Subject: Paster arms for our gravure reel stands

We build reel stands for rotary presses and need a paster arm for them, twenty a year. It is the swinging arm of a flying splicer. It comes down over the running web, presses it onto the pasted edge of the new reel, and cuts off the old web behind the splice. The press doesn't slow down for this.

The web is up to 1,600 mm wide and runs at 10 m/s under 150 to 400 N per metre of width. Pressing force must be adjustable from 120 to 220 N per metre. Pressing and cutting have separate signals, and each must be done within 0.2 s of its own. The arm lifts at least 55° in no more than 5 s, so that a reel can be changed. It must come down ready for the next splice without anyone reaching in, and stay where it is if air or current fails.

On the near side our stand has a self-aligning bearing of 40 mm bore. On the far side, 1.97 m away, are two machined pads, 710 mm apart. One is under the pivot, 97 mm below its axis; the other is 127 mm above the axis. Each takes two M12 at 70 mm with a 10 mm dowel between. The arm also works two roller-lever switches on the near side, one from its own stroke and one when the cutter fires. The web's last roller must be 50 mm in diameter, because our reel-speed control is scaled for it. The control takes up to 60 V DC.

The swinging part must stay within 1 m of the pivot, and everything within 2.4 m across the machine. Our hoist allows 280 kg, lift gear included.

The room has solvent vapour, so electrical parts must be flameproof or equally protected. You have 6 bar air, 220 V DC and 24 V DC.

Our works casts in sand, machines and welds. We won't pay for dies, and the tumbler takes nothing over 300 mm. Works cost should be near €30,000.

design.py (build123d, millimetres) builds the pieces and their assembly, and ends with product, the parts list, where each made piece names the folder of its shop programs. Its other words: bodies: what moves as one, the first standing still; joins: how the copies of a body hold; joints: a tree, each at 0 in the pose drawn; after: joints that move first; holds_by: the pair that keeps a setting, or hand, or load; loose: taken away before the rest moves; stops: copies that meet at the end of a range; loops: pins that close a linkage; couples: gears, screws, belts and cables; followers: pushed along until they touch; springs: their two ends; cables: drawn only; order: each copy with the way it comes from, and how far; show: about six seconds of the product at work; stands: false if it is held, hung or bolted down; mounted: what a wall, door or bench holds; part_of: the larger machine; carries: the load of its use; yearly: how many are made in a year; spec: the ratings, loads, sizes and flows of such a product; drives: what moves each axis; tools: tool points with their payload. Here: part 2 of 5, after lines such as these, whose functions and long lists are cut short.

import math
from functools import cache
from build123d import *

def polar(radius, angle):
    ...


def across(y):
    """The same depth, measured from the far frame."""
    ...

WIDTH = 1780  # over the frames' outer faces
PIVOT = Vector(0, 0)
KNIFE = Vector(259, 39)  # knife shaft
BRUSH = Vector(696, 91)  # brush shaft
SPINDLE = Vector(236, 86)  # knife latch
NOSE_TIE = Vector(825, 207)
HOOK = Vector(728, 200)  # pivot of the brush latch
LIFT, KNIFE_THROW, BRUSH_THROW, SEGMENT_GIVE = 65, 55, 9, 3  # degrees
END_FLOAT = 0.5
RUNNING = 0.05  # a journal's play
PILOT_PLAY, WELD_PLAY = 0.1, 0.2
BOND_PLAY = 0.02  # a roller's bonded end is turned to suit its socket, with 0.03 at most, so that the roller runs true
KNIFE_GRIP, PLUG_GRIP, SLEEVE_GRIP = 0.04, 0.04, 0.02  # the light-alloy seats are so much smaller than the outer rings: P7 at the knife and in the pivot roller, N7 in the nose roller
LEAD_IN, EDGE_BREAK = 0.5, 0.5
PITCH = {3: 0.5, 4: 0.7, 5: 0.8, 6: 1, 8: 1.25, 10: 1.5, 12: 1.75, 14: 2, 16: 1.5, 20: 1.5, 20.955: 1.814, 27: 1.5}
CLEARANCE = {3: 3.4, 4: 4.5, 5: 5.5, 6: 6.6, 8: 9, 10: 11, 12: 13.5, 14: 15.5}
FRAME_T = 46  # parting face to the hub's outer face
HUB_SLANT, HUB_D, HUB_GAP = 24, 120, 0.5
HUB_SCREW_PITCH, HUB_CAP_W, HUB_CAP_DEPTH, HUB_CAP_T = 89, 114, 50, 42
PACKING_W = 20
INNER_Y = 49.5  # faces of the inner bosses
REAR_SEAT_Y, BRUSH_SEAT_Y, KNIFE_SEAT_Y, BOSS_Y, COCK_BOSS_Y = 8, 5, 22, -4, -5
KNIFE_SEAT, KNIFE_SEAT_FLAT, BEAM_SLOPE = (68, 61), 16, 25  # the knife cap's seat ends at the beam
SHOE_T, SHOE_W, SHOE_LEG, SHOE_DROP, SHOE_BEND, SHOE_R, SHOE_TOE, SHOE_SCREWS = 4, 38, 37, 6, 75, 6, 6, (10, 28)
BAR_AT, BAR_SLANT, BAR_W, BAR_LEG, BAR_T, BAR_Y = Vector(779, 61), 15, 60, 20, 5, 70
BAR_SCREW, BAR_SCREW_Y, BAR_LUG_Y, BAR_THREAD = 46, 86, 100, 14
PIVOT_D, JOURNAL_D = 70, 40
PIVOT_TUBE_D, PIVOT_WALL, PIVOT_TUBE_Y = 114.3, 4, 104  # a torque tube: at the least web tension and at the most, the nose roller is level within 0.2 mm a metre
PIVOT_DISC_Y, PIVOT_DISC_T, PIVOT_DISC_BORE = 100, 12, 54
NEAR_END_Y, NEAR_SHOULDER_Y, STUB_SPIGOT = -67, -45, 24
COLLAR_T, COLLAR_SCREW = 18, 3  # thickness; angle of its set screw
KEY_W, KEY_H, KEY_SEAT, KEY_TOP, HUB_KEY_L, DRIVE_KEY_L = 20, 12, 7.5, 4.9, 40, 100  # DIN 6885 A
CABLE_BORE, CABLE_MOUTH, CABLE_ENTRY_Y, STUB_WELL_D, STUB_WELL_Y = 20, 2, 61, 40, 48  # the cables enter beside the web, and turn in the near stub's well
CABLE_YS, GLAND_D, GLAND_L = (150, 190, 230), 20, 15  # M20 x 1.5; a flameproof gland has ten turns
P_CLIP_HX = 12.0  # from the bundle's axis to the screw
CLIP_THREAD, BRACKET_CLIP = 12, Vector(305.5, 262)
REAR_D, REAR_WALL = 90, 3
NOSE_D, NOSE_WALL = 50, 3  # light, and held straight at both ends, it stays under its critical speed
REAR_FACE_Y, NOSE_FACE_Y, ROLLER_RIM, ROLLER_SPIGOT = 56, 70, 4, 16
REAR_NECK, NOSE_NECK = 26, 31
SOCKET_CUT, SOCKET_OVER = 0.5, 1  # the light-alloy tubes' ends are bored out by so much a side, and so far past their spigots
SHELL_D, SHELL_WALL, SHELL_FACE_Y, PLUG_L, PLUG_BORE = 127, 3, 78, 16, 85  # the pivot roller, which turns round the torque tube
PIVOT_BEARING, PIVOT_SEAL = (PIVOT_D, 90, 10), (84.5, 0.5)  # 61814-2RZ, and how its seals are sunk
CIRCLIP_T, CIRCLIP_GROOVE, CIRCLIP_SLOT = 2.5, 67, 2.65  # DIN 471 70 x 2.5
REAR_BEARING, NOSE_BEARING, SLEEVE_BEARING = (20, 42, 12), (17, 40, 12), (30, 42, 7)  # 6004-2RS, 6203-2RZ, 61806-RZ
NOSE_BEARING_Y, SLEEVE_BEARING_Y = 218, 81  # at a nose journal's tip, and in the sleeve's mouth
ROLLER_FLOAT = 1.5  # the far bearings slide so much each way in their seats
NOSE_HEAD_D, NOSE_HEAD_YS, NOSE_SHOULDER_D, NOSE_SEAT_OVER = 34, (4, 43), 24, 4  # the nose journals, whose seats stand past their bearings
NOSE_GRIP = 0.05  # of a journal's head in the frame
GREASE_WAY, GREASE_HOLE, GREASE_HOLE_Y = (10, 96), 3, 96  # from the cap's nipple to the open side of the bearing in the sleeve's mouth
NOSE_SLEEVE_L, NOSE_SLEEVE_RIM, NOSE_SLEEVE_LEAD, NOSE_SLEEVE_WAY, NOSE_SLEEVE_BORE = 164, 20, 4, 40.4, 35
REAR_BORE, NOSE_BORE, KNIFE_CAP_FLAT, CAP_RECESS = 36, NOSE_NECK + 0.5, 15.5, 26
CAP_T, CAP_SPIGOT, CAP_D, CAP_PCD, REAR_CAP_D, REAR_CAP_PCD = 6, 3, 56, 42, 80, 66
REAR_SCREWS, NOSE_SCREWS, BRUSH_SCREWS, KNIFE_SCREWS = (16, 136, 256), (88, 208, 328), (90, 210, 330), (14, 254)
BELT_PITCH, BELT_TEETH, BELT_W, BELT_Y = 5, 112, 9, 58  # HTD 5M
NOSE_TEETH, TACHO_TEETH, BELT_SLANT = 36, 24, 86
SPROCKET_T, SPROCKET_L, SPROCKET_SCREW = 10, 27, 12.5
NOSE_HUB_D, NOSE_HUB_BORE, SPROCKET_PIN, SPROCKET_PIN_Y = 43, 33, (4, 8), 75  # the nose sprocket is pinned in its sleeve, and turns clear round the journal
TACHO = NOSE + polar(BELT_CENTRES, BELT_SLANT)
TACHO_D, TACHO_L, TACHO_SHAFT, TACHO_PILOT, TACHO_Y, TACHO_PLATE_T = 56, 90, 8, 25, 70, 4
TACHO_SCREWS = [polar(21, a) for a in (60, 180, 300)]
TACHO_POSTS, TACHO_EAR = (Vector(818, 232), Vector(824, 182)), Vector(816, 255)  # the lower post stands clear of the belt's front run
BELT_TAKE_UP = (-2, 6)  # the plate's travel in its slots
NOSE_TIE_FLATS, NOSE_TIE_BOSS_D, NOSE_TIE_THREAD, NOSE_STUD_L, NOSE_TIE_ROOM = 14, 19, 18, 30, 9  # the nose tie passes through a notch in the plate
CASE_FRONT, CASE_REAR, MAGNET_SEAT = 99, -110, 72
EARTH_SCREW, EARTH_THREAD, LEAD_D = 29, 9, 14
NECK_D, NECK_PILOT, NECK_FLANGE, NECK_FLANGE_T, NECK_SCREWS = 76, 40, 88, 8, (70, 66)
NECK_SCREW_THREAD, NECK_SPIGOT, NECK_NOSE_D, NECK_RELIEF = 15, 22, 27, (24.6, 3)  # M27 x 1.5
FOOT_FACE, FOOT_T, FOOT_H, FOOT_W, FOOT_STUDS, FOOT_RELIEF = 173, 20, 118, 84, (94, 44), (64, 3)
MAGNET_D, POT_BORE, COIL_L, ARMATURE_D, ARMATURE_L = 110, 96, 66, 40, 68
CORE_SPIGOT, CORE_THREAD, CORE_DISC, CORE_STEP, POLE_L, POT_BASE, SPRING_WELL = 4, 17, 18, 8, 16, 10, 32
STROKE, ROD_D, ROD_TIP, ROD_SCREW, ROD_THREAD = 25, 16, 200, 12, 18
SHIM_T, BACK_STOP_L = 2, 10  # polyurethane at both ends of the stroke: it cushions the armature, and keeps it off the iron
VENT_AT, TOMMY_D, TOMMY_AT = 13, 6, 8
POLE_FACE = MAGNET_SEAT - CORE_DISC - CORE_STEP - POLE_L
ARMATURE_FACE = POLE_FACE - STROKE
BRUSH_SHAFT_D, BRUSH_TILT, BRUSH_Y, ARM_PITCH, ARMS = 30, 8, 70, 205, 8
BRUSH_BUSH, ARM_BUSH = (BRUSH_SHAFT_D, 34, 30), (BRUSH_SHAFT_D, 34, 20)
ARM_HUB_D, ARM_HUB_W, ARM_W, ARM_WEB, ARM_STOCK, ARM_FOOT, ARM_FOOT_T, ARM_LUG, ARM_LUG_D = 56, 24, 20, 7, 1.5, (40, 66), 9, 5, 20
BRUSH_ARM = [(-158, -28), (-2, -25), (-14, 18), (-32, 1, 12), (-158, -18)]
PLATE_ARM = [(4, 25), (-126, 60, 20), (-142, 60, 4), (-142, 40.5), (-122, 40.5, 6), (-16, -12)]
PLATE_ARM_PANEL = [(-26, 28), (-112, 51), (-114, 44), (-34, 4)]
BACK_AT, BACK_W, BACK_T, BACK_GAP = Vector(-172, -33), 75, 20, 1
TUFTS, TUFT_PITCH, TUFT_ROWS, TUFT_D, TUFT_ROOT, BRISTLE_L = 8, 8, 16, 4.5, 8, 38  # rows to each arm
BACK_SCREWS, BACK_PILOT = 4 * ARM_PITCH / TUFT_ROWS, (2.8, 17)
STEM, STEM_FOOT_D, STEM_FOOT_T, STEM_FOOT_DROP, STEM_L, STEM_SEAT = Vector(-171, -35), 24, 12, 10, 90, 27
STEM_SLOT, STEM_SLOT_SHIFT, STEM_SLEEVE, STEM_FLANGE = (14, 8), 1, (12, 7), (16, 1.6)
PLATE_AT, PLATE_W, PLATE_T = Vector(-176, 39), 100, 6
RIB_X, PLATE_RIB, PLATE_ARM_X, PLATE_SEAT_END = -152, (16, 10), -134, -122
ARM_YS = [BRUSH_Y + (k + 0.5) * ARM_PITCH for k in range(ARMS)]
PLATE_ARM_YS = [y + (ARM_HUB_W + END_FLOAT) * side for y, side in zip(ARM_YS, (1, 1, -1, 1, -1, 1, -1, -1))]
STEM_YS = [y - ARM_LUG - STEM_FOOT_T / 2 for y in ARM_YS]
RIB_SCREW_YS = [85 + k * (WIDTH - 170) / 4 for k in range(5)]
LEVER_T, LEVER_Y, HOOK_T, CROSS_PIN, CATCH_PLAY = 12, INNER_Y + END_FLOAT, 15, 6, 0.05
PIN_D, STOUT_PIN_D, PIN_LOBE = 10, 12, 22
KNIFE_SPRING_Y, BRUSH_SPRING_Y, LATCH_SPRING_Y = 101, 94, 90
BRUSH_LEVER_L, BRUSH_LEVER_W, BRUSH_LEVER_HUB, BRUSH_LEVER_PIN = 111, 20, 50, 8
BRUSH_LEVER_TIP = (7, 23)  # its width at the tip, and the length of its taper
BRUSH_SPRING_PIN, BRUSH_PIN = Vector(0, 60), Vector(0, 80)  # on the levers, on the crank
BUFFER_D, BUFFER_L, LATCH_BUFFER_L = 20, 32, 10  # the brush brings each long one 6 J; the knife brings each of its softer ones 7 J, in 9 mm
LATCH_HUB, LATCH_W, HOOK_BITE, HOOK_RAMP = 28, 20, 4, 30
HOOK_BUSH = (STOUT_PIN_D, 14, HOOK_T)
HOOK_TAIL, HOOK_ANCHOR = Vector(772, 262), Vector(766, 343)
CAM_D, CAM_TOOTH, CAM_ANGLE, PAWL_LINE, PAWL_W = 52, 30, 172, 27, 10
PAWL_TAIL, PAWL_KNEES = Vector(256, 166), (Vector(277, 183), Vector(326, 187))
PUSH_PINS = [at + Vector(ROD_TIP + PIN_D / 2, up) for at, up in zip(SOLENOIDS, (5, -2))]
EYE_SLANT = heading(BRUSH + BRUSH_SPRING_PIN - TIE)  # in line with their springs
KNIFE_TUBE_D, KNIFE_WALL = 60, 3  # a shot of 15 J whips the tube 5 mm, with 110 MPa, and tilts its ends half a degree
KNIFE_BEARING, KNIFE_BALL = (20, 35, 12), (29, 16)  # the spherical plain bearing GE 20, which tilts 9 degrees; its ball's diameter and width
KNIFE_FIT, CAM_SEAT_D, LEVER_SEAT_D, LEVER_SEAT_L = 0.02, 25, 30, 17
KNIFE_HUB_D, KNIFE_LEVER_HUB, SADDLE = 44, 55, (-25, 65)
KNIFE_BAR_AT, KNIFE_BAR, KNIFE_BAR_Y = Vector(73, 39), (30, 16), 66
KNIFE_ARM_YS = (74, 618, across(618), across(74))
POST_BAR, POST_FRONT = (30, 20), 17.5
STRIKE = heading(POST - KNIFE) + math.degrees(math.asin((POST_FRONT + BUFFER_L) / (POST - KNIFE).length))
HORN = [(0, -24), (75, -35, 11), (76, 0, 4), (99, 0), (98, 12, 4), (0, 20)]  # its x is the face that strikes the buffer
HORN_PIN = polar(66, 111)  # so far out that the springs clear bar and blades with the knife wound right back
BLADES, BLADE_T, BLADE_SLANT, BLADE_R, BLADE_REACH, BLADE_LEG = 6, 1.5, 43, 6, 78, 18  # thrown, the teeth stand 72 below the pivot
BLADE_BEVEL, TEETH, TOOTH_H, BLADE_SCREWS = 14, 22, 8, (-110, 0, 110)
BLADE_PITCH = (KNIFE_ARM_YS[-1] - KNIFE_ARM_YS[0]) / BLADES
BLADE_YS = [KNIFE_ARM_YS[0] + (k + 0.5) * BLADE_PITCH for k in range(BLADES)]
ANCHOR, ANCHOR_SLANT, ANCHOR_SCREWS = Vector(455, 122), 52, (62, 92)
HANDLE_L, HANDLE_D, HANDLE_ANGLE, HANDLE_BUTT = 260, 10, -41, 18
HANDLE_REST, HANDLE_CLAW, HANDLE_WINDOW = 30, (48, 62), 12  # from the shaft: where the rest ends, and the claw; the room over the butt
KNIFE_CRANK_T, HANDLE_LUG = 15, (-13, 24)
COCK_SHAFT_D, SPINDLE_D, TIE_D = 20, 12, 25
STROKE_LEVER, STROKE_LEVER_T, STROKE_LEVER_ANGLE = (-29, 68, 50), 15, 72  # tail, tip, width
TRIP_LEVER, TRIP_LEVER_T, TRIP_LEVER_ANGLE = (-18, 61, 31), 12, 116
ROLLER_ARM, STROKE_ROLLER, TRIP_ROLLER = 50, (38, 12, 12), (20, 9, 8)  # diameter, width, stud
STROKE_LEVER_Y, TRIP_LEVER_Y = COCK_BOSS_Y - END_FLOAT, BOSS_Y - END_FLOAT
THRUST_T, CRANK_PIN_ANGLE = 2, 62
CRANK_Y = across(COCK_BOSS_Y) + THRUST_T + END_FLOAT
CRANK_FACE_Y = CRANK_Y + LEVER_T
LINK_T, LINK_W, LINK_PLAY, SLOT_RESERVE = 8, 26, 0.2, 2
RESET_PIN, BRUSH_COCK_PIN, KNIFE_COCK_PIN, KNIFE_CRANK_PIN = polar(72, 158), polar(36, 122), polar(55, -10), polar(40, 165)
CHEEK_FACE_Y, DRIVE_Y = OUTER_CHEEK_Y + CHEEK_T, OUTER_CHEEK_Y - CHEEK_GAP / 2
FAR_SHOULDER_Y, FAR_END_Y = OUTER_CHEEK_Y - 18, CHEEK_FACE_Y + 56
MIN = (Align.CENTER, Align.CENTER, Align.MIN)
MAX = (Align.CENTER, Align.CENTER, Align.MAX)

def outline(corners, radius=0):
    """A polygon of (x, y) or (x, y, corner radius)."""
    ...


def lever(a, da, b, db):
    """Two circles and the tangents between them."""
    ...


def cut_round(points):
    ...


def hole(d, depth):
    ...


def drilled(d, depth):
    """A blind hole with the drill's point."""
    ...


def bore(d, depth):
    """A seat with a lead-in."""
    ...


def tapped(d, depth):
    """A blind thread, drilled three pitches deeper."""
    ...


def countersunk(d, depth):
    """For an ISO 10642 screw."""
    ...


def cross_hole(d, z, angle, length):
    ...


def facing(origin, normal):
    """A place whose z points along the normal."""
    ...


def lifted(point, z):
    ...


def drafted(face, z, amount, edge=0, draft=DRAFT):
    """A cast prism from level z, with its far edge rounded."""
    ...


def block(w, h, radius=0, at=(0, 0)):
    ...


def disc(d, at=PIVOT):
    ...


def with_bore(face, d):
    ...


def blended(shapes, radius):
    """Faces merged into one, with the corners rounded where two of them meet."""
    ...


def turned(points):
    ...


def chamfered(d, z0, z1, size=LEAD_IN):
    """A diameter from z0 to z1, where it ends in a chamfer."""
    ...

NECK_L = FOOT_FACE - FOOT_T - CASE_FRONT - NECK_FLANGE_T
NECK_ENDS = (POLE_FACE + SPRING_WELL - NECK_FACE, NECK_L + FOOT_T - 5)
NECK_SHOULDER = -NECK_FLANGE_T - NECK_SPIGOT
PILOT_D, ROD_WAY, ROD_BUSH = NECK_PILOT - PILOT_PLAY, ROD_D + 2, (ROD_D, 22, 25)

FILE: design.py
def make_neck():
    """z = 0 is the shoulder behind the flange. The spigot and the flange's face are the flame path; the magnet screws onto the nose, inside the housing."""
    (low, high), (relief, width) = NECK_ENDS, NECK_RELIEF
    nose = [*chamfered(NECK_NOSE_D, NECK_SHOULDER - width, low, 1)[::-1], (relief, NECK_SHOULDER - width), (relief, NECK_SHOULDER)]
    with BuildPart() as neck:
        turned([(ROD_WAY, low), *nose, *chamfered(PILOT_D, 0, NECK_SHOULDER)[::-1], (NECK_D, 0), (NECK_D, NECK_L), *chamfered(PILOT_D, NECK_L, high), (ROD_WAY, high)])
        with Locations((0, 0, high)):
            bore(*ROD_BUSH[1:])
    return neck.part


def make_neck_flange():
    """z = 0 is the flame path, which is faced after welding."""
    with BuildPart() as flange:
        with BuildSketch():
            RectangleRounded(NECK_FLANGE, NECK_FLANGE, 6)
            Circle(NECK_PILOT / 2 + 0.1, mode=Mode.SUBTRACT)
            with GridLocations(*NECK_SCREWS, 2, 2):
                Circle(CLEARANCE[6] / 2, mode=Mode.SUBTRACT)
        extrude(amount=NECK_FLANGE_T)
    return flange.part


def make_neck_foot():
    with BuildPart() as foot:
        with BuildSketch():
            RectangleRounded(FOOT_H, FOOT_W, 4)
            Circle(NECK_PILOT / 2 + 0.1, mode=Mode.SUBTRACT)
        extrude(amount=FOOT_T)
        with Locations((0, 0, FOOT_T)):
            Box(FOOT_RELIEF[0], FOOT_W, FOOT_RELIEF[1], align=MAX, mode=Mode.SUBTRACT)
            with GridLocations(*FOOT_STUDS, 2, 2):
                hole(CLEARANCE[10], FOOT_T)
            with GridLocations(*NECK_SCREWS, 2, 2):
                hole(CLEARANCE[10], FOOT_T)  # the flange's screws and their key pass here
    return foot.part


CORE_ENDS = (chamfered(PILOT_D, 0, CORE_SPIGOT)[::-1],
             chamfered(ARMATURE_D - PILOT_PLAY, -CORE_DISC - CORE_STEP, POLE_FACE - MAGNET_SEAT)[::-1] + chamfered(POT_BORE + 0.07, -CORE_DISC, -CORE_DISC - CORE_STEP)[::-1])  # pressed into the pot
WELL_D, POT_L, POT_LEADS = NECK_NOSE_D - PITCH[NECK_NOSE_D], POT_BASE + COIL_L + CORE_STEP, POT_BORE / 2 - 10
ROD_L, ROD_RELIEF = ROD_TIP - ARMATURE_FACE + SHIM_T, (9.6, 3)
CORE_VENT = facing((MAGNET_D / 2, 0, -VENT_AT), (1, 0, 0))


def make_magnet_core():
    """z = 0 lies on the housing's seat, the pole points to -z."""
    spigot, pole = CORE_ENDS
    face = pole[0][1]
    with BuildPart() as core:
        turned([(WELL_D, CORE_SPIGOT), *spigot, (MAGNET_D, 0), (MAGNET_D, -CORE_DISC), *pole[::-1], (WELL_D, face)])
        with Locations((0, 0, CORE_SPIGOT)):
            hole(NECK_NOSE_D, CORE_THREAD)
        with Locations(CORE_VENT):
            hole(TOMMY_D, MAGNET_D / 2)  # lets out the air before the armature, and takes the bar that tightens the magnet
    return core.part


def make_magnet_pot():
    with BuildPart() as pot:
        turned([(ARMATURE_D + 1, 0), *chamfered(MAGNET_D, POT_L, 0, 1)[::-1], (ARMATURE_D + 1, POT_L)])
        with Locations((0, 0, POT_L)):
            bore(POT_BORE, COIL_L + CORE_STEP)
        with Locations((POT_LEADS, 0, POT_BASE)):
            hole(LEAD_D, POT_BASE)  # for the coil's leads
    return pot.part


def make_armature():
    d = ARMATURE_D - PILOT_PLAY
    with BuildPart() as armature:
        turned([(0, 0), (d - 2, 0), *chamfered(d, 1, ARMATURE_L, 1), (0, ARMATURE_L)])
        with Locations((0, 0, ARMATURE_L)):
            tapped(ROD_SCREW, ROD_THREAD + 3)
        cross_hole(TOMMY_D, TOMMY_AT, 90, ARMATURE_D)  # a bar holds it here while the rod is tightened
    return armature.part


def make_push_rod():
    """z = 0 is the shoulder, which is screwed tight on the armature. The shim stops the rod with 5 kN at most, which is 70 MPa in the round relief."""
    neck, width = ROD_RELIEF
    with BuildPart() as rod:
        turned([(0, -ROD_THREAD), *chamfered(ROD_SCREW, 0, -ROD_THREAD, 1.2)[::-1], *chamfered(ROD_D - RUNNING, 0, ROD_L), (0, ROD_L)])
        with BuildSketch(Plane.XZ), Locations((neck / 2 + width, -width / 2)):
            SlotOverall(2 * width, width)
        revolve(axis=Axis.Z, mode=Mode.SUBTRACT)
        cross_hole(TOMMY_D, ROD_L - TOMMY_AT, 90, ROD_D)
    return rod.part


# Pivot shaft. The stubs' z is 0 at the frame's outer face and points outward; their keyways face x.
# After welding, all three keyways are milled in one holding, and seats and journals are ground between centres.

SEAT_D, JOURNAL = PIVOT_D - RUNNING, JOURNAL_D - RUNNING
STUB_SPIGOT_D = PIVOT_DISC_BORE - WELD_PLAY
NEAR_STUB = (-NEAR_SHOULDER_Y, -NEAR_END_Y, 0, [(-FRAME_T / 2, HUB_KEY_L)])  # shoulder, end, bore, keyways
FAR_STUB = (FAR_SHOULDER_Y - WIDTH, FAR_END_Y - WIDTH, CABLE_BORE, [(-FRAME_T / 2, HUB_KEY_L), (DRIVE_Y - WIDTH, DRIVE_KEY_L)])
CABLE_ENTRY = facing((-SEAT_D / 2, 0, -CABLE_ENTRY_Y), (-1, 0, 0))
CIRCLIP_GROOVES = (-SHELL_FACE_Y, -SHELL_FACE_Y - PIVOT_BEARING[2] - CIRCLIP_SLOT)  # their inner sides


def key_seat(z):
    return Location(Plane((PIVOT_D / 2 - KEY_SEAT, 0, z), x_dir=(0, 0, 1), z_dir=(1, 0, 0)))


def stub_ends(shoulder, end):
    """The outer and the inner end, each from its face."""
    return (chamfered(JOURNAL, shoulder, end, 1)[::-1] + chamfered(SEAT_D, -PIVOT_DISC_Y, shoulder, 1)[::-1],
            chamfered(STUB_SPIGOT_D, -PIVOT_DISC_Y, -PIVOT_DISC_Y - STUB_SPIGOT, 1)[::-1])


def cable_mouth(z, inward, d=CABLE_BORE):
    return [(d + 2 * CABLE_MOUTH, z), (d, z + inward * CABLE_MOUTH)]


def pivot_stub(shoulder, end, through, keyways):
    outer, inner = stub_ends(shoulder, end)
    with BuildPart() as stub:
        turned([(0, end), *outer, *inner[::-1], (0, inner[0][1])])
        cut_round([(0, inner[0][1]), *cable_mouth(inner[0][1], 1, STUB_WELL_D), (STUB_WELL_D, -STUB_WELL_Y), (0, -STUB_WELL_Y)])
        if through:
            cut_round([(0, end), *cable_mouth(end, -1), *cable_mouth(-STUB_WELL_Y, 1)[::-1], (0, -STUB_WELL_Y)])
        else:
            cut_round([(0, end), (6, end), (0, end - 3 / math.tan(math.radians(30)))])  # centre
        for z, length in keyways:
            with BuildSketch(Plane(key_seat(z))):
                SlotOverall(length, KEY_W)
            extrude(amount=KEY_H, mode=Mode.SUBTRACT)
    return stub.part


def circlip_groove(z):
    cut_round([(CIRCLIP_GROOVE, z), (PIVOT_D, z), (PIVOT_D, z + CIRCLIP_SLOT), (CIRCLIP_GROOVE, z + CIRCLIP_SLOT)])


def make_near_stub():
    """Two circlips locate the pivot roller's near bearing on it."""
    plain = pivot_stub(*NEAR_STUB)
    with BuildPart() as stub:
        add(plain)
        for z in CIRCLIP_GROOVES:
            circlip_groove(z)
        with Locations(CABLE_ENTRY):
            hole(CABLE_BORE, PIVOT_D / 2)
    return stub.part


def make_far_stub():
    """Bored for the cables. The pivot roller's far bearing floats on it as far as a circlip, which keeps the roller on both bearings."""
    plain = pivot_stub(*FAR_STUB)
    with BuildPart() as stub:
        add(plain)
        circlip_groove(CIRCLIP_GROOVES[0])
    return stub.part


def tube(d, inside, length):
    with BuildPart() as part:
        turned([(inside, 0), (d, 0), (d, length), (inside, length)])
    return part.part


PIVOT_TUBE = (PIVOT_TUBE_D, PIVOT_TUBE_D - 2 * PIVOT_WALL, WIDTH - 2 * PIVOT_TUBE_Y)
COLLAR_HOLE = facing((HUB_D / 2, 0, COLLAR_T / 2), (1, 0, 0))


def make_pivot_tube():
    return tube(*PIVOT_TUBE)

def make_pivot_disc():
    """Joins a stub to the tube."""
    return tube(PIVOT_TUBE[1] - 2 * WELD_PLAY, PIVOT_DISC_BORE, PIVOT_DISC_T)


def make_pivot_collar():
    with BuildPart() as collar:
        turned([(PIVOT_D + 1, 0), (HUB_D - 1, 0), *chamfered(HUB_D, LEAD_IN, COLLAR_T, 1), (PIVOT_D + 1, COLLAR_T), (PIVOT_D, COLLAR_T - LEAD_IN), (PIVOT_D, LEAD_IN)])
        with Locations(COLLAR_HOLE):
            hole(8, HUB_D / 2)
    return collar.part


def hub_cap_outline():
    return outline([(HUB_GAP, -HUB_CAP_W / 2), (HUB_CAP_DEPTH, -HUB_CAP_W / 2, 3), (HUB_CAP_DEPTH, HUB_CAP_W / 2, 3), (HUB_GAP, HUB_CAP_W / 2)])


def make_hub_cap():
    """The shaft's axis is z; the cap lies toward x."""
    with BuildPart() as cap:
        extrude(hub_cap_outline(), amount=HUB_CAP_T / 2, both=True)
        Cylinder(PIVOT_D / 2, FRAME_T, mode=Mode.SUBTRACT)
        Box(PIVOT_D + 2 * KEY_TOP, KEY_W, FRAME_T, mode=Mode.SUBTRACT)  # keyway
        with Locations(*[facing((HUB_CAP_DEPTH, side * HUB_SCREW_PITCH / 2, 0), (1, 0, 0)) for side in (1, -1)]):
            hole(CLEARANCE[10], HUB_CAP_DEPTH)
    return cap.part


def make_hub_packing():
    """The cap's lower ear closes solid on it, so that cap and key clock the frame; the upper ear stays open and clamps.
    It is ground to suit when the rollers are levelled at the middle web tension: 0.07 mm moves the nose 0.9. Its hole is the origin."""
    with BuildPart() as packing:
        with BuildSketch():
            add(block(PACKING_W, HUB_CAP_T, 2, ((HUB_CAP_W - PACKING_W - HUB_SCREW_PITCH) / 2 - 1, 0)))
            Circle(CLEARANCE[10] / 2, mode=Mode.SUBTRACT)
        extrude(amount=2 * HUB_GAP)
    return packing.part


# Rollers. A rear journal's z is 0 at the roller's face and points outward; tube and journals are ground as one after welding.

REAR_ROLLER = (REAR_D, REAR_NECK, REAR_BEARING, REAR_FACE_Y - REAR_SEAT_Y - CAP_SPIGOT, REAR_WALL)


def journal_ends(d, neck, bearing, end, wall):
    """The outer and the inner end, each from its face; the bearing's seat is k5."""
    shoulder = end - bearing[2]
    return (chamfered(bearing[0] + 0.01, shoulder, end)[::-1] + [(neck, shoulder), (neck, 0)] + chamfered(d, -ROLLER_RIM, 0)[::-1],
            chamfered(d - 2 * wall - WELD_PLAY, -ROLLER_RIM, -ROLLER_RIM - ROLLER_SPIGOT, 1)[::-1])


def roller_journal(*sizes):
    outer, inner = journal_ends(*sizes)
    with BuildPart() as journal:
        turned([(0, outer[0][1]), *outer, *inner[::-1], (0, inner[0][1])])
    return journal.part


def make_rear_journal():
    return roller_journal(*REAR_ROLLER)


def nose_journal_profile():
    """From the tip to the head. The bearings' seats are f6, and the neck ends short of the inner ring beside it."""
    (face, root), head = NOSE_HEAD_YS, NOSE_HEAD_D + NOSE_GRIP
    tip, seat = [bearing[0] - 0.02 for bearing in (NOSE_BEARING, SLEEVE_BEARING)]
    neck_end = SLEEVE_BEARING_Y - ROLLER_FLOAT
    return [*chamfered(tip, NOSE_BEARING_Y, NOSE_BEARING_Y + NOSE_BEARING[2] + NOSE_SEAT_OVER, 1)[::-1], (NOSE_SHOULDER_D, NOSE_BEARING_Y),
            (seat, SLEEVE_BEARING_Y + SLEEVE_BEARING[2] + NOSE_SEAT_OVER), (seat, neck_end), (NOSE_NECK, neck_end), (NOSE_NECK, root),
            (head - 2 * LEAD_IN, root), *chamfered(head, root - LEAD_IN, face)]


NOSE_GREASE_WAY = facing((0, 0, NOSE_HEAD_YS[0]), (0, 0, -1))
NOSE_GREASE_HOLE = facing((SLEEVE_BEARING[0] / 2, 0, GREASE_HOLE_Y), (1, 0, 0))


def make_nose_journal():
    """It stands still, pressed into the frame, and reaches into the roller with two bearings. Its z is the depth from the frame's outer face."""
    profile = nose_journal_profile()
    with BuildPart() as journal:
        turned([(0, profile[0][1]), *profile, (0, profile[-1][1])])
        with Locations(NOSE_GREASE_WAY):
            drilled(*GREASE_WAY)
        with Locations(NOSE_GREASE_HOLE):
            hole(GREASE_HOLE, SLEEVE_BEARING[0] / 2)
    return journal.part


REAR_TUBE, NOSE_TUBE, SHELL = [(d, d - 2 * wall, WIDTH - 2 * y - ROLLER_FLOAT) for d, wall, y in (
    (REAR_D, REAR_WALL, REAR_FACE_Y + ROLLER_RIM), (NOSE_D, NOSE_WALL, NOSE_FACE_Y + NOSE_SLEEVE_RIM), (SHELL_D, SHELL_WALL, SHELL_FACE_Y + ROLLER_RIM))]
NOSE_SOCKET, SHELL_SOCKET = [(sizes[1] + 2 * SOCKET_CUT, spigot + SOCKET_OVER) for sizes, spigot in ((NOSE_TUBE, NOSE_SLEEVE_L - NOSE_SLEEVE_RIM), (SHELL, PLUG_L - ROLLER_RIM))]
NOSE_SLEEVE_D = NOSE_SOCKET[0] - BOND_PLAY
NOSE_SLEEVE_SPIGOT = [(NOSE_SLEEVE_D - 3 * LEAD_IN, -NOSE_SLEEVE_L), (NOSE_SLEEVE_D, NOSE_SLEEVE_LEAD - NOSE_SLEEVE_L), (NOSE_SLEEVE_D, -NOSE_SLEEVE_RIM)]
NOSE_PIN_HOLE = facing((NOSE_D / 2, 0, NOSE_FACE_Y - SPROCKET_PIN_Y), (1, 0, 0))
PLUG_SPIGOT, PLUG_SEAT = chamfered(SHELL_SOCKET[0] - BOND_PLAY, -ROLLER_RIM, -PLUG_L, 1)[::-1], (PIVOT_BEARING[1] - PLUG_GRIP, PIVOT_BEARING[2])


def make_rear_tube():
    return tube(*REAR_TUBE)


def socketed_tube(sizes, seat):
    """Both ends are bored first; the outside is then ground on mandrels in them."""
    plain = tube(*sizes)
    with BuildPart() as part:
        add(plain)
        with Locations(facing((0, 0, 0), (0, 0, -1)), Pos(0, 0, sizes[2])):
            bore(*seat)
    return part.part


def make_nose_tube():
    return socketed_tube(NOSE_TUBE, NOSE_SOCKET)


def nose_sleeve_bore():
    """From the mouth inward: the seats of the sprocket's hub and of both bearings."""
    hub, first, second = [d - SLEEVE_GRIP for d in (NOSE_HUB_D, SLEEVE_BEARING[1], NOSE_BEARING[1])]
    hub_end, first_end, second_end = BELT_Y + SPROCKET_L - SPROCKET_T / 2, SLEEVE_BEARING_Y + SLEEVE_BEARING[2], NOSE_BEARING_Y + NOSE_BEARING[2]
    steps = [(hub + 2 * LEAD_IN, NOSE_FACE_Y), (hub, NOSE_FACE_Y + LEAD_IN), (hub, hub_end), (first, hub_end), (first, first_end),
             (NOSE_SLEEVE_WAY, first_end), (NOSE_SLEEVE_WAY, NOSE_BEARING_Y - 1), (second, NOSE_BEARING_Y), (second, second_end), (NOSE_SLEEVE_BORE, second_end)]
    return [(d, NOSE_FACE_Y - y) for d, y in steps]


def make_nose_sleeve():
    """It is bonded into the nose tube's end. z = 0 is the roller's face."""
    with BuildPart() as sleeve:
        turned([(NOSE_SLEEVE_BORE, -NOSE_SLEEVE_L), *NOSE_SLEEVE_SPIGOT, *chamfered(NOSE_D, -NOSE_SLEEVE_RIM, 0), *nose_sleeve_bore()])
        with Locations(NOSE_PIN_HOLE):
            hole(SPROCKET_PIN[0], NOSE_D / 2)
    return sleeve.part


def make_pivot_shell():
    """The pivot roller's tube. It goes over the torque tube before its plugs are bonded in."""
    return socketed_tube(SHELL, SHELL_SOCKET)


def make_shell_plug():
    """z = 0 is the pivot roller's face. The seat is bored to suit its ring within 0.005, and still grips it at 45 C."""
    with BuildPart() as plug:
        turned([(PLUG_BORE, -PLUG_L), *PLUG_SPIGOT, *chamfered(SHELL_D, -ROLLER_RIM, 0), (PLUG_BORE, 0)])
        bore(*PLUG_SEAT)
    return plug.part


# Caps. z = 0 lies on the frame; the first screw is on x, except in the knife cap.

REAR_CAP = (REAR_CAP_D, REAR_CAP_PCD, REAR_BEARING[1], REAR_BORE, 8, CAP_SPIGOT)
BEARING_CAP, NOSE_CAP = [(CAP_D, CAP_PCD, seat, CAP_RECESS, 6, CAP_SPIGOT) for seat in (BRUSH_SHAFT_D + 2, NOSE_HEAD_D)]


def spigot_cap(d, pcd, seat, recess, thread, spigot):
    with BuildPart() as cap:
        turned([(thread, CAP_T), *chamfered(d, 0, CAP_T)[::-1], *chamfered(seat - PILOT_PLAY, 0, -spigot), (recess, -spigot), (recess, -1), (thread, -1)])
        with Locations((0, 0, CAP_T)), PolarLocations(pcd / 2, 3):
            countersunk(4, CAP_T)
    return cap.part


def make_rear_cap():
    return spigot_cap(*REAR_CAP)


def make_bearing_cap():
    return spigot_cap(*BEARING_CAP)


def make_nose_cap():
    return spigot_cap(*NOSE_CAP)


def make_open_cap():
    """The brush shaft passes through it."""
    with BuildPart() as cap:
        add(tube(CAP_D, BRUSH_SHAFT_D + 1, CAP_T))
        with Locations((0, 0, CAP_T)), PolarLocations(CAP_PCD / 2, 3):
            countersunk(4, CAP_T)
    return cap.part


def make_knife_cap():
    with BuildPart() as cap:
        add(tube(CAP_D, 6, CAP_T))
        split(bisect_by=Plane(polar(KNIFE_CAP_FLAT, BEAM_SLOPE + 90), z_dir=polar(1, BEAM_SLOPE + 90)), keep=Keep.BOTTOM)
        with Locations(*[lifted(polar(CAP_PCD / 2, a), CAP_T) for a in KNIFE_SCREWS]):
            countersunk(4, CAP_T)
    return cap.part


# Cross members and nose. Long pieces run along z, from their far end.

TIE_L = WIDTH - 2 * INNER_Y
TIE_ENDS, TIE_EYES = [facing((0, 0, 0), (0, 0, -1)), Pos(0, 0, TIE_L)], [y - INNER_Y for y in (BRUSH_SPRING_Y, across(BRUSH_SPRING_Y))]
TIE_CLIPS = [facing((0, TIE_D / 2, across(INNER_Y) - y - P_CLIP_HX), (0, 1, 0)) for y in CABLE_YS[1:]]


def make_tie():
    with BuildPart() as tie:
        Cylinder(TIE_D / 2, TIE_L, align=MIN)
        with Locations(*TIE_ENDS):
            tapped(12, 26)
        for z in TIE_EYES:
            cross_hole(CLEARANCE[8], z, EYE_SLANT, TIE_D)  # for the eye bolts
        with Locations(*TIE_CLIPS):
            tapped(5, CLIP_THREAD)
    return tie.part


def make_nose_tie():
    """With the nose bar it keeps the nose legs upright, so that they hold the nose roller's ends straight."""
    with BuildPart() as tie:
        with BuildSketch():
            RegularPolygon(NOSE_TIE_FLATS / 2, 6, major_radius=False)
        extrude(amount=TIE_L)
        with Locations(*TIE_ENDS):
            tapped(8, NOSE_TIE_THREAD)
    return tie.part


NOSE_BAR_HOLES = [facing((BAR_SCREW, -BAR_T, y - BAR_Y), (0, -1, 0)) for y in (BAR_SCREW_Y, across(BAR_SCREW_Y))]


def make_nose_bar():
    with BuildPart() as bar:
        extrude(outline([(0, 0), (0, -BAR_T), (BAR_W - BAR_T, -BAR_T), (BAR_W - BAR_T, -BAR_LEG), (BAR_W, -BAR_LEG), (BAR_W, 0)]), amount=WIDTH - 2 * BAR_Y)
        with Locations(*NOSE_BAR_HOLES):
            hole(CLEARANCE[6], BAR_T)
    return bar.part


def make_nose_shoe():
    """y = 0 lies on its seat."""
    centre, end = Vector(-SHOE_DROP, SHOE_R), -90 - SHOE_BEND
    toe = polar(SHOE_TOE, end - 90)
    with BuildPart() as shoe:
        with BuildSketch():
            with BuildLine():
                inner, outer = CenterArc(centre, SHOE_R, -90, -SHOE_BEND), CenterArc(centre, SHOE_R + SHOE_T, -90, -SHOE_BEND)
                Polyline(inner @ 0, (SHOE_LEG, 0), (SHOE_LEG, -SHOE_T), outer @ 0)
                Polyline(inner @ 1, inner @ 1 + toe, outer @ 1 + toe, outer @ 1)
            make_face()
        extrude(amount=SHOE_W / 2, both=True)
        with Locations(*[facing((x, -SHOE_T, 0), (0, -1, 0)) for x in SHOE_SCREWS]):
            hole(CLEARANCE[5], SHOE_T)
    return shoe.part


def make_tacho_plate():
    """From the tachogenerator's axis; its slots lie along the belt. Only its ear shows."""
    posts, ear = [p - TACHO for p in TACHO_POSTS], TACHO_EAR - TACHO
    tie, edge = NOSE_TIE - TACHO, posts[1].X + 8
    floor, under, over = tie.X - NOSE_TIE_ROOM, tie.Y - NOSE_TIE_ROOM - BELT_TAKE_UP[1], tie.Y + NOSE_TIE_ROOM - BELT_TAKE_UP[0]
    notch = [(edge, under, 2), (floor, under, 6), (floor, over, 6), (edge, over, 2)]
    with BuildPart() as plate:
        extrude(outline([(-30, -36, 14), (12, -36, 10), (20, -42, 4), (edge, -42, 6), *notch, (edge, 32, 4), (ear.X + 10, 36, 4), (ear.X + 10, ear.Y + 7, 1), (ear.X - 8, ear.Y + 7, 1), (ear.X - 8, 30, 4), (-30, 30, 14)]), amount=TACHO_PLATE_T)
        low, high = [polar(-travel, BELT_SLANT) for travel in BELT_TAKE_UP]
        extrude([disc(TACHO_PILOT + 0.3), disc(6, ear), *[lever(p + low, CLEARANCE[6], p + high, CLEARANCE[6]) for p in posts]], amount=TACHO_PLATE_T, mode=Mode.SUBTRACT)
        with Locations(*[lifted(p, TACHO_PLATE_T) for p in TACHO_SCREWS]):
            countersunk(4, TACHO_PLATE_T)
    return plate.part


# Brush

def shaft_profile(d, length):
    return chamfered(d - RUNNING, length, 0)[:0:-1] + chamfered(d - RUNNING, 0, length)[1:]


def shaft(d, start, end, pins):
    """Ground shafting from depth start to depth end, with z = 0 at the end; each pin is (depth, angle, diameter)."""
    with BuildPart() as part:
        turned([(0, 0), *shaft_profile(d, end - start), (0, end - start)])
        for y, angle, pin in pins:
            cross_hole(pin, end - y, angle, d)
    return part.part


LEVER_MIDDLE, HOOK_MIDDLE, CRANK_MIDDLE = LEVER_Y + LEVER_T / 2, LEVER_Y + HOOK_T / 2, CRANK_Y + LEVER_T / 2
PLATE_PIN_ANGLE = 25  # the pins cross the shaft where a shot bends it little, and come out just under their arms
BRUSH_SHAFT = (BRUSH_SHAFT_D, BRUSH_SEAT_Y + CAP_SPIGOT + 1, CRANK_FACE_Y,
               [(y, 0, BRUSH_LEVER_PIN) for y in (HOOK_MIDDLE, across(HOOK_MIDDLE))] + [(CRANK_MIDDLE, 0, CROSS_PIN)] + [(y, PLATE_PIN_ANGLE, CROSS_PIN) for y in PLATE_ARM_YS])


def make_brush_shaft():
    return shaft(*BRUSH_SHAFT)


def both_ways(face, width, edge=0):
    """A cast prism with draft to both sides of the parting."""
    return [drafted(face, 0, side * width / 2, edge) for side in (1, -1)]


ARM_LUG_AT = STEM.rotate(Axis.Z, -BRUSH_TILT)
ARM_FOOT_HOLES = [facing((BACK_AT.X, BACK_AT.Y + ARM_FOOT_T, side * BACK_SCREWS / 2), (0, 1, 0)) for side in (1, -1)]


@cache
def brush_arm_casting():
    """The back lies level here; the parting is z = 0."""
    foot = block(ARM_FOOT[0], ARM_FOOT_T + ARM_STOCK + 1.5, 1.5, BACK_AT + Vector(0, (ARM_FOOT_T - ARM_STOCK - 0.5) / 2))
    x, y = ARM_LUG_AT.X, ARM_LUG_AT.Y
    with BuildPart() as arm:
        add(both_ways(outline(BRUSH_ARM), ARM_W, 2))
        add(both_ways(disc(ARM_HUB_D), ARM_HUB_W + 2 * ARM_STOCK))
        add(both_ways(foot, ARM_FOOT[1]))
        add(both_ways(outline([(x - 8, y), (x - 10, y - 15), (x + 24, y - 15), (x + 24, y - 9), (x + 6, y + 4)]), ARM_WEB))
        add(both_ways(disc(ARM_LUG_D, ARM_LUG_AT), 2 * (ARM_LUG + ARM_STOCK)))  # lug for the stem
    return arm.part


def face_hub():
    with Locations(*[facing((0, 0, side * ARM_HUB_W / 2), (0, 0, side)) for side in (1, -1)]):
        Cylinder(ARM_HUB_D, ARM_STOCK, align=MIN, mode=Mode.SUBTRACT)


def make_brush_arm():
    casting = brush_arm_casting()
    with BuildPart() as arm:
        add(casting)
        face_hub()
        split(bisect_by=Plane(BACK_AT, z_dir=(0, 1, 0)))
        with Locations((0, 0, ARM_HUB_W / 2)):
            bore(ARM_BUSH[1], ARM_HUB_W)
        with Locations(lifted(ARM_LUG_AT, ARM_LUG)):
            Cylinder(ARM_LUG_D / 2 + 1, ARM_STOCK, align=MIN, mode=Mode.SUBTRACT)
            hole(6, 3 * ARM_LUG)
        with Locations(*ARM_FOOT_HOLES):
            cut_round([(0, 1), (10, 1), (CLEARANCE[4], -1.75), (CLEARANCE[4], -ARM_FOOT_T), (0, -ARM_FOOT_T)])  # for a countersunk wood screw
    return arm.part


PLATE_TOP = PLATE_AT.Y + PLATE_T / 2
PLATE_ARM_HOLE, PLATE_ARM_THREAD = facing((PLATE_ARM_X, PLATE_TOP, 0), (0, -1, 0)), 12


@cache
def plate_arm_casting():
    panel = outline(PLATE_ARM_PANEL, 3)
    with BuildPart() as arm:
        add(both_ways(outline(PLATE_ARM), ARM_W, 1.5))
        add(both_ways(disc(ARM_HUB_D), ARM_HUB_W + 2 * ARM_STOCK))
        add([drafted(panel, side * ARM_W / 2, side * (ARM_WEB - ARM_W) / 2, 1.5, 8) for side in (1, -1)], mode=Mode.SUBTRACT)
    return arm.part


def make_plate_arm():
    casting = plate_arm_casting()
    with BuildPart() as arm:
        add(casting)
        face_hub()
        with Locations((PLATE_SEAT_END, PLATE_TOP, 0)):
            Box(32, 10, 2 * ARM_W, align=(Align.MAX, Align.MAX, Align.CENTER), mode=Mode.SUBTRACT)
        with Locations((0, 0, ARM_HUB_W / 2)):
            bore(BRUSH_SHAFT_D, ARM_HUB_W)
        cross_hole(CROSS_PIN, 0, PLATE_PIN_ANGLE, ARM_HUB_D + 2)
        with Locations(PLATE_ARM_HOLE):
            tapped(6, PLATE_ARM_THREAD)
    return arm.part


BRUSH_L = ARMS * ARM_PITCH
PLATE_HOLES = [(x - PLATE_AT.X, y, d) for x, ys, d in ((RIB_X, RIB_SCREW_YS, CLEARANCE[8]), (PLATE_ARM_X, PLATE_ARM_YS, CLEARANCE[6])) for y in ys]


def on_top(x, y, height):
    """A hole in a strip that runs along z from the brush's far end."""
    return facing((x, height / 2, across(BRUSH_Y) - y), (0, 1, 0))


STEM_SLOTS = [Location(Plane(on_top(STEM.X + STEM_SLOT_SHIFT - PLATE_AT.X, y, PLATE_T).position, x_dir=(1, 0, 0), z_dir=(0, 1, 0))) for y in STEM_YS]


def make_brush_plate():
    """The stems swing with their arms, so they pass through slots."""
    with BuildPart() as plate:
        Box(PLATE_W, PLATE_T, BRUSH_L, align=MIN)
        chamfer(plate.faces().filter_by(Plane.XZ).edges(), EDGE_BREAK)
        with BuildSketch(*[Plane(at) for at in STEM_SLOTS]):
            SlotOverall(*STEM_SLOT)
        extrude(amount=-PLATE_T, mode=Mode.SUBTRACT)
        for x, y, d in PLATE_HOLES:
            with Locations(on_top(x, y, PLATE_T)):
                hole(d, PLATE_T)
    return plate.part


def make_plate_rib():
    with BuildPart() as rib:
        Box(*PLATE_RIB, BRUSH_L, align=MIN)
        with Locations(*[on_top(0, y, PLATE_RIB[1]) for y in RIB_SCREW_YS]):
            hole(8, PLATE_RIB[1])
    return rib.part


def tuft_places(arms):
    return GridLocations(TUFT_PITCH, ARM_PITCH / TUFT_ROWS, TUFTS, TUFT_ROWS * arms)


def back_screws(arms):
    return [(0, (k - (arms - 1) / 2) * ARM_PITCH + side * BACK_SCREWS / 2) for k in range(arms) for side in (1, -1)]


def brush_back(arms):
    """It lies along y, with its top at z = 0."""
    with BuildPart() as back:
        Box(BACK_W, arms * ARM_PITCH - BACK_GAP, BACK_T, align=MAX)
        with Locations(*back_screws(arms)):
            drilled(*BACK_PILOT)
        with Locations((0, 0, TUFT_ROOT - BACK_T)), tuft_places(arms):
            hole(TUFT_D, TUFT_ROOT)
    return back.part


@cache
def make_short_back():
    return brush_back(1)


@cache
def make_long_back():
    return brush_back(2)


STEM_FOOT_HOLE = facing((0, STEM_FOOT_D / 2, STEM_FOOT_T / 2), (0, 1, 0))


def make_stem_foot():
    r = STEM_FOOT_D / 2
    with BuildPart() as foot:
        with BuildSketch():
            Circle(r)
            Rectangle(STEM_FOOT_D, STEM_FOOT_DROP, align=(Align.CENTER, Align.MAX))
            split(bisect_by=Plane((0, -STEM_FOOT_DROP, 0), z_dir=(0, 1, 0)))
        extrude(amount=STEM_FOOT_T)
        with Locations((0, 0, STEM_FOOT_T)):
            countersunk(6, STEM_FOOT_T)
        with Locations(STEM_FOOT_HOLE):
            hole(6, r)
    return foot.part


STEM_SPRING_L = PLATE_AT.Y - PLATE_T / 2 - STEM.Y - STEM_SEAT
STEM_SLEEVE_L = round(STEM_SPRING_L - (STEM_SLEEVE[0] / 2 - STEM.X) * math.sin(math.radians(SEGMENT_GIVE)), 1)


def make_stem_sleeve():
    """A stem's spring sits on its flange at z = 0; the sleeve stands inside the spring and ends the segment's give."""
    (d, inside), (flange, t) = STEM_SLEEVE, STEM_FLANGE
    with BuildPart() as sleeve:
        turned([(inside, -t), (flange, -t), (flange, 0), (d, 0), (d, STEM_SLEEVE_L), (inside, STEM_SLEEVE_L)])
    return sleeve.part


ARM_SPACER = (38, BRUSH_SHAFT_D + 1, ARM_YS[0] - ARM_HUB_W / 2 - END_FLOAT - LEVER_Y - HOOK_T)


def make_arm_spacer():
    return tube(*ARM_SPACER)


def pinned_plate(face, shaft_d, pin_angle, hub_d, threads=(), thickness=LEVER_T, pin=CROSS_PIN, thread=8):
    """A lever cut from plate, with its bore, cross pin and tapped holes for shoulder screws."""
    with BuildPart() as part:
        extrude(face, amount=thickness)
        extrude([disc(shaft_d), *[disc(thread, at) for at in threads]], amount=thickness, mode=Mode.SUBTRACT)
        if pin:
            cross_hole(pin, thickness / 2, pin_angle, hub_d + 16)
    return part.part


def brush_lever_outline():
    half, (tip, taper) = BRUSH_LEVER_W / 2, BRUSH_LEVER_TIP
    return blended([disc(BRUSH_LEVER_HUB), outline([(-half, 0), (half, 0), (half, BRUSH_LEVER_L - taper), (tip - half, BRUSH_LEVER_L, 2), (-half, BRUSH_LEVER_L)])], 8)


def make_brush_lever():
    """One at each end takes a spring and meets a buffer; the near one is latched."""
    return pinned_plate(brush_lever_outline(), BRUSH_SHAFT_D, 0, BRUSH_LEVER_HUB, [BRUSH_SPRING_PIN], HOOK_T, BRUSH_LEVER_PIN, 10)


def brush_crank_outline():
    return lever(PIVOT, BRUSH_LEVER_HUB, BRUSH_PIN, LINK_W)


def make_brush_crank():
    """Outside the far frame, where the link cocks the brush."""
    return pinned_plate(brush_crank_outline(), BRUSH_SHAFT_D, 0, BRUSH_LEVER_HUB, [BRUSH_PIN])


HOOK_CATCH = BRUSH + Vector(-BRUSH_LEVER_W / 2 - CATCH_PLAY, BRUSH_LEVER_L - HOOK_BITE) - HOOK
HOOK_PINS = [PUSH_PINS[1] - HOOK, HOOK_TAIL - HOOK]


def brush_latch_outline():
    (x, y, _), (push, tail) = HOOK_CATCH, HOOK_PINS
    ramp = HOOK_CATCH + Vector(-2, 0) + polar(21, 180 - HOOK_RAMP)
    beam = outline([(0, y + HOOK_BITE + 2), (0, 19), (ramp.X, 19, 4), ramp, (x - 2, y), (x, y), (x, y + HOOK_BITE + 2, 1)])
    return blended([lever(PIVOT, LATCH_HUB, push, PIN_LOBE), lever(push * (tail.Y / push.Y), LATCH_W - 2, tail, LATCH_W), beam], 3)


def make_brush_latch():
    """A hook with a lead-in ramp."""
    return pinned_plate(brush_latch_outline(), HOOK_BUSH[1], 0, 0, HOOK_PINS, HOOK_T, None)


# Tube, journals, levers and arms are welded in a jig. Then the journals are ground between centres, and the holes are drilled.

KNIFE_CRANK_MIDDLE, KNIFE_SHOULDER_Y = CRANK_FACE_Y - KNIFE_CRANK_T / 2, KNIFE_ARM_YS[0] + LEVER_T / 2
KNIFE_TUBE = (KNIFE_TUBE_D, KNIFE_TUBE_D - 2 * KNIFE_WALL, WIDTH - 2 * (KNIFE_SHOULDER_Y + ROLLER_RIM))
CAM_JOURNAL = (INNER_Y - KNIFE_BALL[1] - 2, INNER_Y, LEVER_MIDDLE, CAM_ANGLE + 90, CAM_SEAT_D)  # depths of end, shoulder and cross pin; the pin's angle, and the diameter there
CRANK_JOURNAL = (across(CRANK_FACE_Y), INNER_Y + END_FLOAT, across(KNIFE_CRANK_MIDDLE), -CRANK_PIN_ANGLE, KNIFE_BEARING[0])
BAR_SEAT = KNIFE_BAR_AT - Vector(KNIFE_BAR[0] / 2, 0)
KNIFE_ARM_HOLE = facing(lifted(BAR_SEAT, LEVER_T / 2), (1, 0, 0))


def make_knife_shaft():
    return tube(*KNIFE_TUBE)


def knife_journal_ends(end_y, shoulder_y):
    """The ground end, the lever's seat with the rim, and the spigot, each from its face; z = 0 is behind the lever and points outward."""
    end, shoulder = KNIFE_SHOULDER_Y - end_y, KNIFE_SHOULDER_Y - shoulder_y
    return (chamfered(KNIFE_BEARING[0] - KNIFE_FIT, shoulder, end, 1)[::-1] + chamfered(CAM_SEAT_D - RUNNING, LEVER_SEAT_L, shoulder)[::-1],
            chamfered(LEVER_SEAT_D, 0, LEVER_SEAT_L)[::-1] + [(KNIFE_TUBE_D, 0), (KNIFE_TUBE_D, -ROLLER_RIM)],
            chamfered(KNIFE_TUBE[1] - WELD_PLAY, -ROLLER_RIM, -ROLLER_RIM - ROLLER_SPIGOT, 1)[::-1])


def knife_journal(end_y, shoulder_y, pin_y, pin_angle, d):
    outer, seat, inner = knife_journal_ends(end_y, shoulder_y)
    with BuildPart() as journal:
        turned([(0, outer[0][1]), *outer, *seat, *inner[::-1], (0, inner[0][1])])
        cross_hole(CROSS_PIN, KNIFE_SHOULDER_Y - pin_y, pin_angle, d)
    return journal.part

def make_cam_journal():
    return knife_journal(*CAM_JOURNAL)


def make_crank_journal():
    return knife_journal(*CRANK_JOURNAL)


def bar_fork():
    """The corners of an arm's end, where the bar sits."""
    x, low, high = BAR_SEAT.X, BAR_SEAT.Y - KNIFE_BAR[1] / 2, BAR_SEAT.Y + KNIFE_BAR[1] / 2
    return [(x, low - 1), (x, high), (x + 8, high), (x + 8, high + 6, 2), (36, high + 6, 12)]


def knife_arm_outline():
    """A saddle on the side of the tube that a shot bends least."""
    low, high = [polar(KNIFE_TUBE_D / 2 + 4, angle) for angle in SADDLE]
    with BuildSketch() as arm:
        add(outline([PIVOT, low, (42, bar_fork()[0][1], 8), *bar_fork(), high]))
        Circle(KNIFE_TUBE_D / 2, mode=Mode.SUBTRACT)
    return arm.face()


def knife_lever_outline():
    arm = outline([(14, -6), (40, bar_fork()[0][1], 10), *bar_fork(), (4, 14)])
    return with_bore(blended([disc(KNIFE_LEVER_HUB), arm, Rot(0, 0, STRIKE + KNIFE_THROW) * outline(HORN)], 3), LEVER_SEAT_D + WELD_PLAY)


def knife_arm(face, threads=()):
    with BuildPart() as arm:
        extrude(face, amount=LEVER_T)
        with Locations(KNIFE_ARM_HOLE):
            tapped(6, 13)
        for at in threads:
            with Locations(lifted(at, LEVER_T)):
                hole(8, LEVER_T)
    return arm.part


def make_knife_arm():
    return knife_arm(knife_arm_outline())


def make_knife_lever():
    """An end arm, whose horn takes the spring and meets the buffer."""
    return knife_arm(knife_lever_outline(), [HORN_PIN])


KNIFE_BAR_L = WIDTH - 2 * KNIFE_BAR_Y
BLADE_SCREW_YS = [y + offset for y in BLADE_YS for offset in BLADE_SCREWS]
BAR_END_HOLE = Pos(-2, 2, KNIFE_BAR_L)


def bar_side(y, side):
    return facing((side * KNIFE_BAR[0] / 2, 0, across(KNIFE_BAR_Y) - y), (side, 0, 0))


def make_knife_bar():
    with BuildPart() as bar:
        Box(*KNIFE_BAR, KNIFE_BAR_L, align=MIN)
        with Locations(*[bar_side(y, 1) for y in KNIFE_ARM_YS]):
            countersunk(6, KNIFE_BAR[0])
        with Locations(*[bar_side(y, -1) for y in BLADE_SCREW_YS]):
            tapped(5, 12)
        with Locations(BAR_END_HOLE):
            drilled(4, KNIFE_ARM_YS[0] - KNIFE_BAR_Y)
    return bar.part


BLADE_L, BLADE_LEG_L = BLADE_PITCH - END_FLOAT, BLADE_PITCH - LEVER_T - 2
BLADE_HOLE = BLADE_LEG - KNIFE_BAR[1] / 2  # from the end of the bend
BLADE_TEETH = [(BLADE_L * (k / (2 * TEETH) - 0.5), TOOTH_H * (1 - k % 2) - BLADE_REACH) for k in range(2 * TEETH + 1)]


def make_blade():
    """The teeth point to -y; beyond y = 0 the leg that screws to the bar is bent up, between two of the arms.
    It is hardened after bending; then a form wheel bevels both flanks of each tooth from point to gullet."""
    centre = Vector(0, BLADE_R + BLADE_T)
    leg = Location(Plane.YZ) * Pos(centre + polar(BLADE_R + BLADE_T, BLADE_SLANT - 90)) * Rot(0, 0, BLADE_SLANT)
    with BuildPart() as blade:
        extrude(outline([*BLADE_TEETH, (BLADE_L / 2, 0), (-BLADE_L / 2, 0)]), amount=BLADE_T)
        run = Vector(0, 1, 0).rotate(Axis.X, BLADE_BEVEL)
        wheel = outline([*BLADE_TEETH, *[(side * BLADE_L / 2, -BLADE_REACH - TOOTH_H) for side in (1, -1)]])
        extrude(Pos(-run) * wheel, amount=2 + BLADE_T / run.Z, dir=run, mode=Mode.SUBTRACT)
        with BuildSketch(Plane.YZ):
            with BuildLine():
                inner, outer = [CenterArc(centre, r, -90, BLADE_SLANT) for r in (BLADE_R, BLADE_R + BLADE_T)]
                Line(inner @ 0, outer @ 0)
                Polyline(inner @ 1, inner @ 1 + polar(BLADE_LEG, BLADE_SLANT), outer @ 1 + polar(BLADE_LEG, BLADE_SLANT), outer @ 1)
            make_face()
        extrude(amount=BLADE_LEG_L / 2, both=True)
        with Locations(*[leg * facing((BLADE_HOLE, 0, x), (0, -1, 0)) for x in BLADE_SCREWS]):
            hole(CLEARANCE[5], BLADE_T)
    return blade.part


def knife_cam_outline():
    """The tooth's face lies on x."""
    r = CAM_D / 2
    ramp = math.degrees(math.acos(r / CAM_TOOTH)) + 3
    with BuildSketch() as cam:
        with BuildLine():
            rim = CenterArc((0, 0), r, ramp, 360 - ramp)
            Polyline(rim @ 1, (CAM_TOOTH, 0), polar(CAM_TOOTH, 3), rim @ 0)
        make_face()
    return cam.face()


def make_knife_cam():
    return pinned_plate(knife_cam_outline(), CAM_SEAT_D, 90, CAM_D)


def from_spindle(point):
    """In the knife latch's axes: its pawl points along y."""
    return (point - SPINDLE).rotate(Axis.Z, -CAM_ANGLE)


PAWL_TIP = from_spindle(KNIFE) + Vector(PAWL_LINE, -CATCH_PLAY)
PAWL_PINS = [from_spindle(PUSH_PINS[0]), from_spindle(PAWL_TAIL)]
SPINDLE_PIN, TRIP_PIN_ANGLE = 4, TRIP_LEVER_ANGLE + 90
SPINDLE_SHAFT = (SPINDLE_D, TRIP_LEVER_Y - TRIP_LEVER_T, LEVER_Y + LEVER_T, [(LEVER_MIDDLE, CAM_ANGLE, SPINDLE_PIN), (TRIP_LEVER_Y - TRIP_LEVER_T / 2, TRIP_PIN_ANGLE, SPINDLE_PIN)])


def knife_latch_outline():
    (x, y, _), joints = PAWL_TIP, [PIVOT, PAWL_PINS[1], *map(from_spindle, PAWL_KNEES), PAWL_PINS[0]]
    widths = [LATCH_HUB, LATCH_W, LATCH_W, LATCH_W, PIN_LOBE]
    pawl = outline([(x, 0), (x + PAWL_W + 3, 0), (x + PAWL_W, y, 2), (x, y)])
    return blended([lever(joints[k], widths[k], joints[k + 1], widths[k + 1]) for k in range(4)] + [pawl], 3)


def make_knife_latch():
    """A pawl that props the cam's tooth; it reaches under the rear bracket to the push rod."""
    return pinned_plate(knife_latch_outline(), SPINDLE_D, 0, LATCH_HUB, PAWL_PINS, pin=SPINDLE_PIN)


def make_latch_spindle():
    return shaft(*SPINDLE_SHAFT)


POST_L = KNIFE_ARM_YS[0] + BUFFER_D / 2 - INNER_Y
POST_FOOT, POST_FACE = facing((0, 0, 0), (0, 0, -1)), facing((POST_FRONT, 0, KNIFE_ARM_YS[0] - INNER_Y), (1, 0, 0))


def make_buffer_post():
    """The buffer stands on its x face."""
    with BuildPart() as post:
        with Locations((POST_FRONT - POST_BAR[0] / 2, 0, 0)):
            Box(*POST_BAR, POST_L, align=MIN)
        with Locations(POST_FOOT):
            tapped(12, 20)
        with Locations(POST_FACE):
            tapped(6, 10)
    return post.part


def anchor_outline():
    return lever(PIVOT, 18, Vector(ANCHOR_SCREWS[1], 0), PIN_LOBE)


def make_spring_anchor():
    with BuildPart() as strip:
        extrude(anchor_outline(), amount=LEVER_T)
        extrude([disc(8), *[disc(CLEARANCE[8], Vector(x, 0)) for x in ANCHOR_SCREWS]], amount=LEVER_T, mode=Mode.SUBTRACT)
    return strip.part


# Roller levers, which work the stand's switches. They point along x.

def roller_lever_outline(tail, tip, width):
    cut = width / 10
    return outline([(tail, cut - width / 2), (tail + cut, -width / 2), (tip - cut, -width / 2), (tip, cut - width / 2),
                    (tip, width / 2 - cut), (tip - cut, width / 2), (tail + cut, width / 2), (tail, width / 2 - cut)], 3)


STROKE_LEVER_SCREW = facing((STROKE_LEVER[0], 0, STROKE_LEVER_T / 2), (-1, 0, 0))


def make_stroke_lever():
    with BuildPart() as part:
        extrude(roller_lever_outline(*STROKE_LEVER), amount=STROKE_LEVER_T)
        extrude([disc(COCK_SHAFT_D), disc(STROKE_ROLLER[2], Vector(ROLLER_ARM, 0))], amount=STROKE_LEVER_T, mode=Mode.SUBTRACT)
        with Locations(STROKE_LEVER_SCREW):
            hole(8, -STROKE_LEVER[0])
    return part.part


def make_trip_lever():
    return pinned_plate(roller_lever_outline(*TRIP_LEVER), SPINDLE_D, 90, TRIP_LEVER[2], [Vector(ROLLER_ARM, 0)], TRIP_LEVER_T, SPINDLE_PIN)


# Cocking linkage. The reset link and the arm form a parallelogram, so the cocking crank keeps its
# direction while the arm rises, and pushes brush and knife back through two slotted links.

COCK_SHAFT = (COCK_SHAFT_D, STROKE_LEVER_Y - STROKE_LEVER_T, CRANK_FACE_Y, [(CRANK_MIDDLE, CRANK_PIN_ANGLE, CROSS_PIN)])
COCK_PINS = [RESET_PIN, BRUSH_COCK_PIN, KNIFE_COCK_PIN]


def make_cocking_shaft():
    plain = shaft(*COCK_SHAFT)
    with BuildPart() as part:
        add(plain)
        with Locations((0, 0, COCK_SHAFT[2] - COCK_SHAFT[1])):
            tapped(6, 12)
    return part.part


def cocking_crank_outline():
    return blended([lever(PIVOT, KNIFE_HUB_D, RESET_PIN, LINK_W), lever(PIVOT, KNIFE_HUB_D, KNIFE_COCK_PIN, LINK_W), lever(PIVOT, KNIFE_HUB_D, BRUSH_COCK_PIN, LINK_W)], 6)


def make_cocking_crank():
    return pinned_plate(cocking_crank_outline(), COCK_SHAFT_D, CRANK_PIN_ANGLE, KNIFE_HUB_D, COCK_PINS)


HANDLE_AXES = Rot(0, 0, HANDLE_ANGLE)
HANDLE_MOUTH = HANDLE_AXES * facing((HANDLE_CLAW[1], 0, KNIFE_CRANK_T / 2), (1, 0, 0))
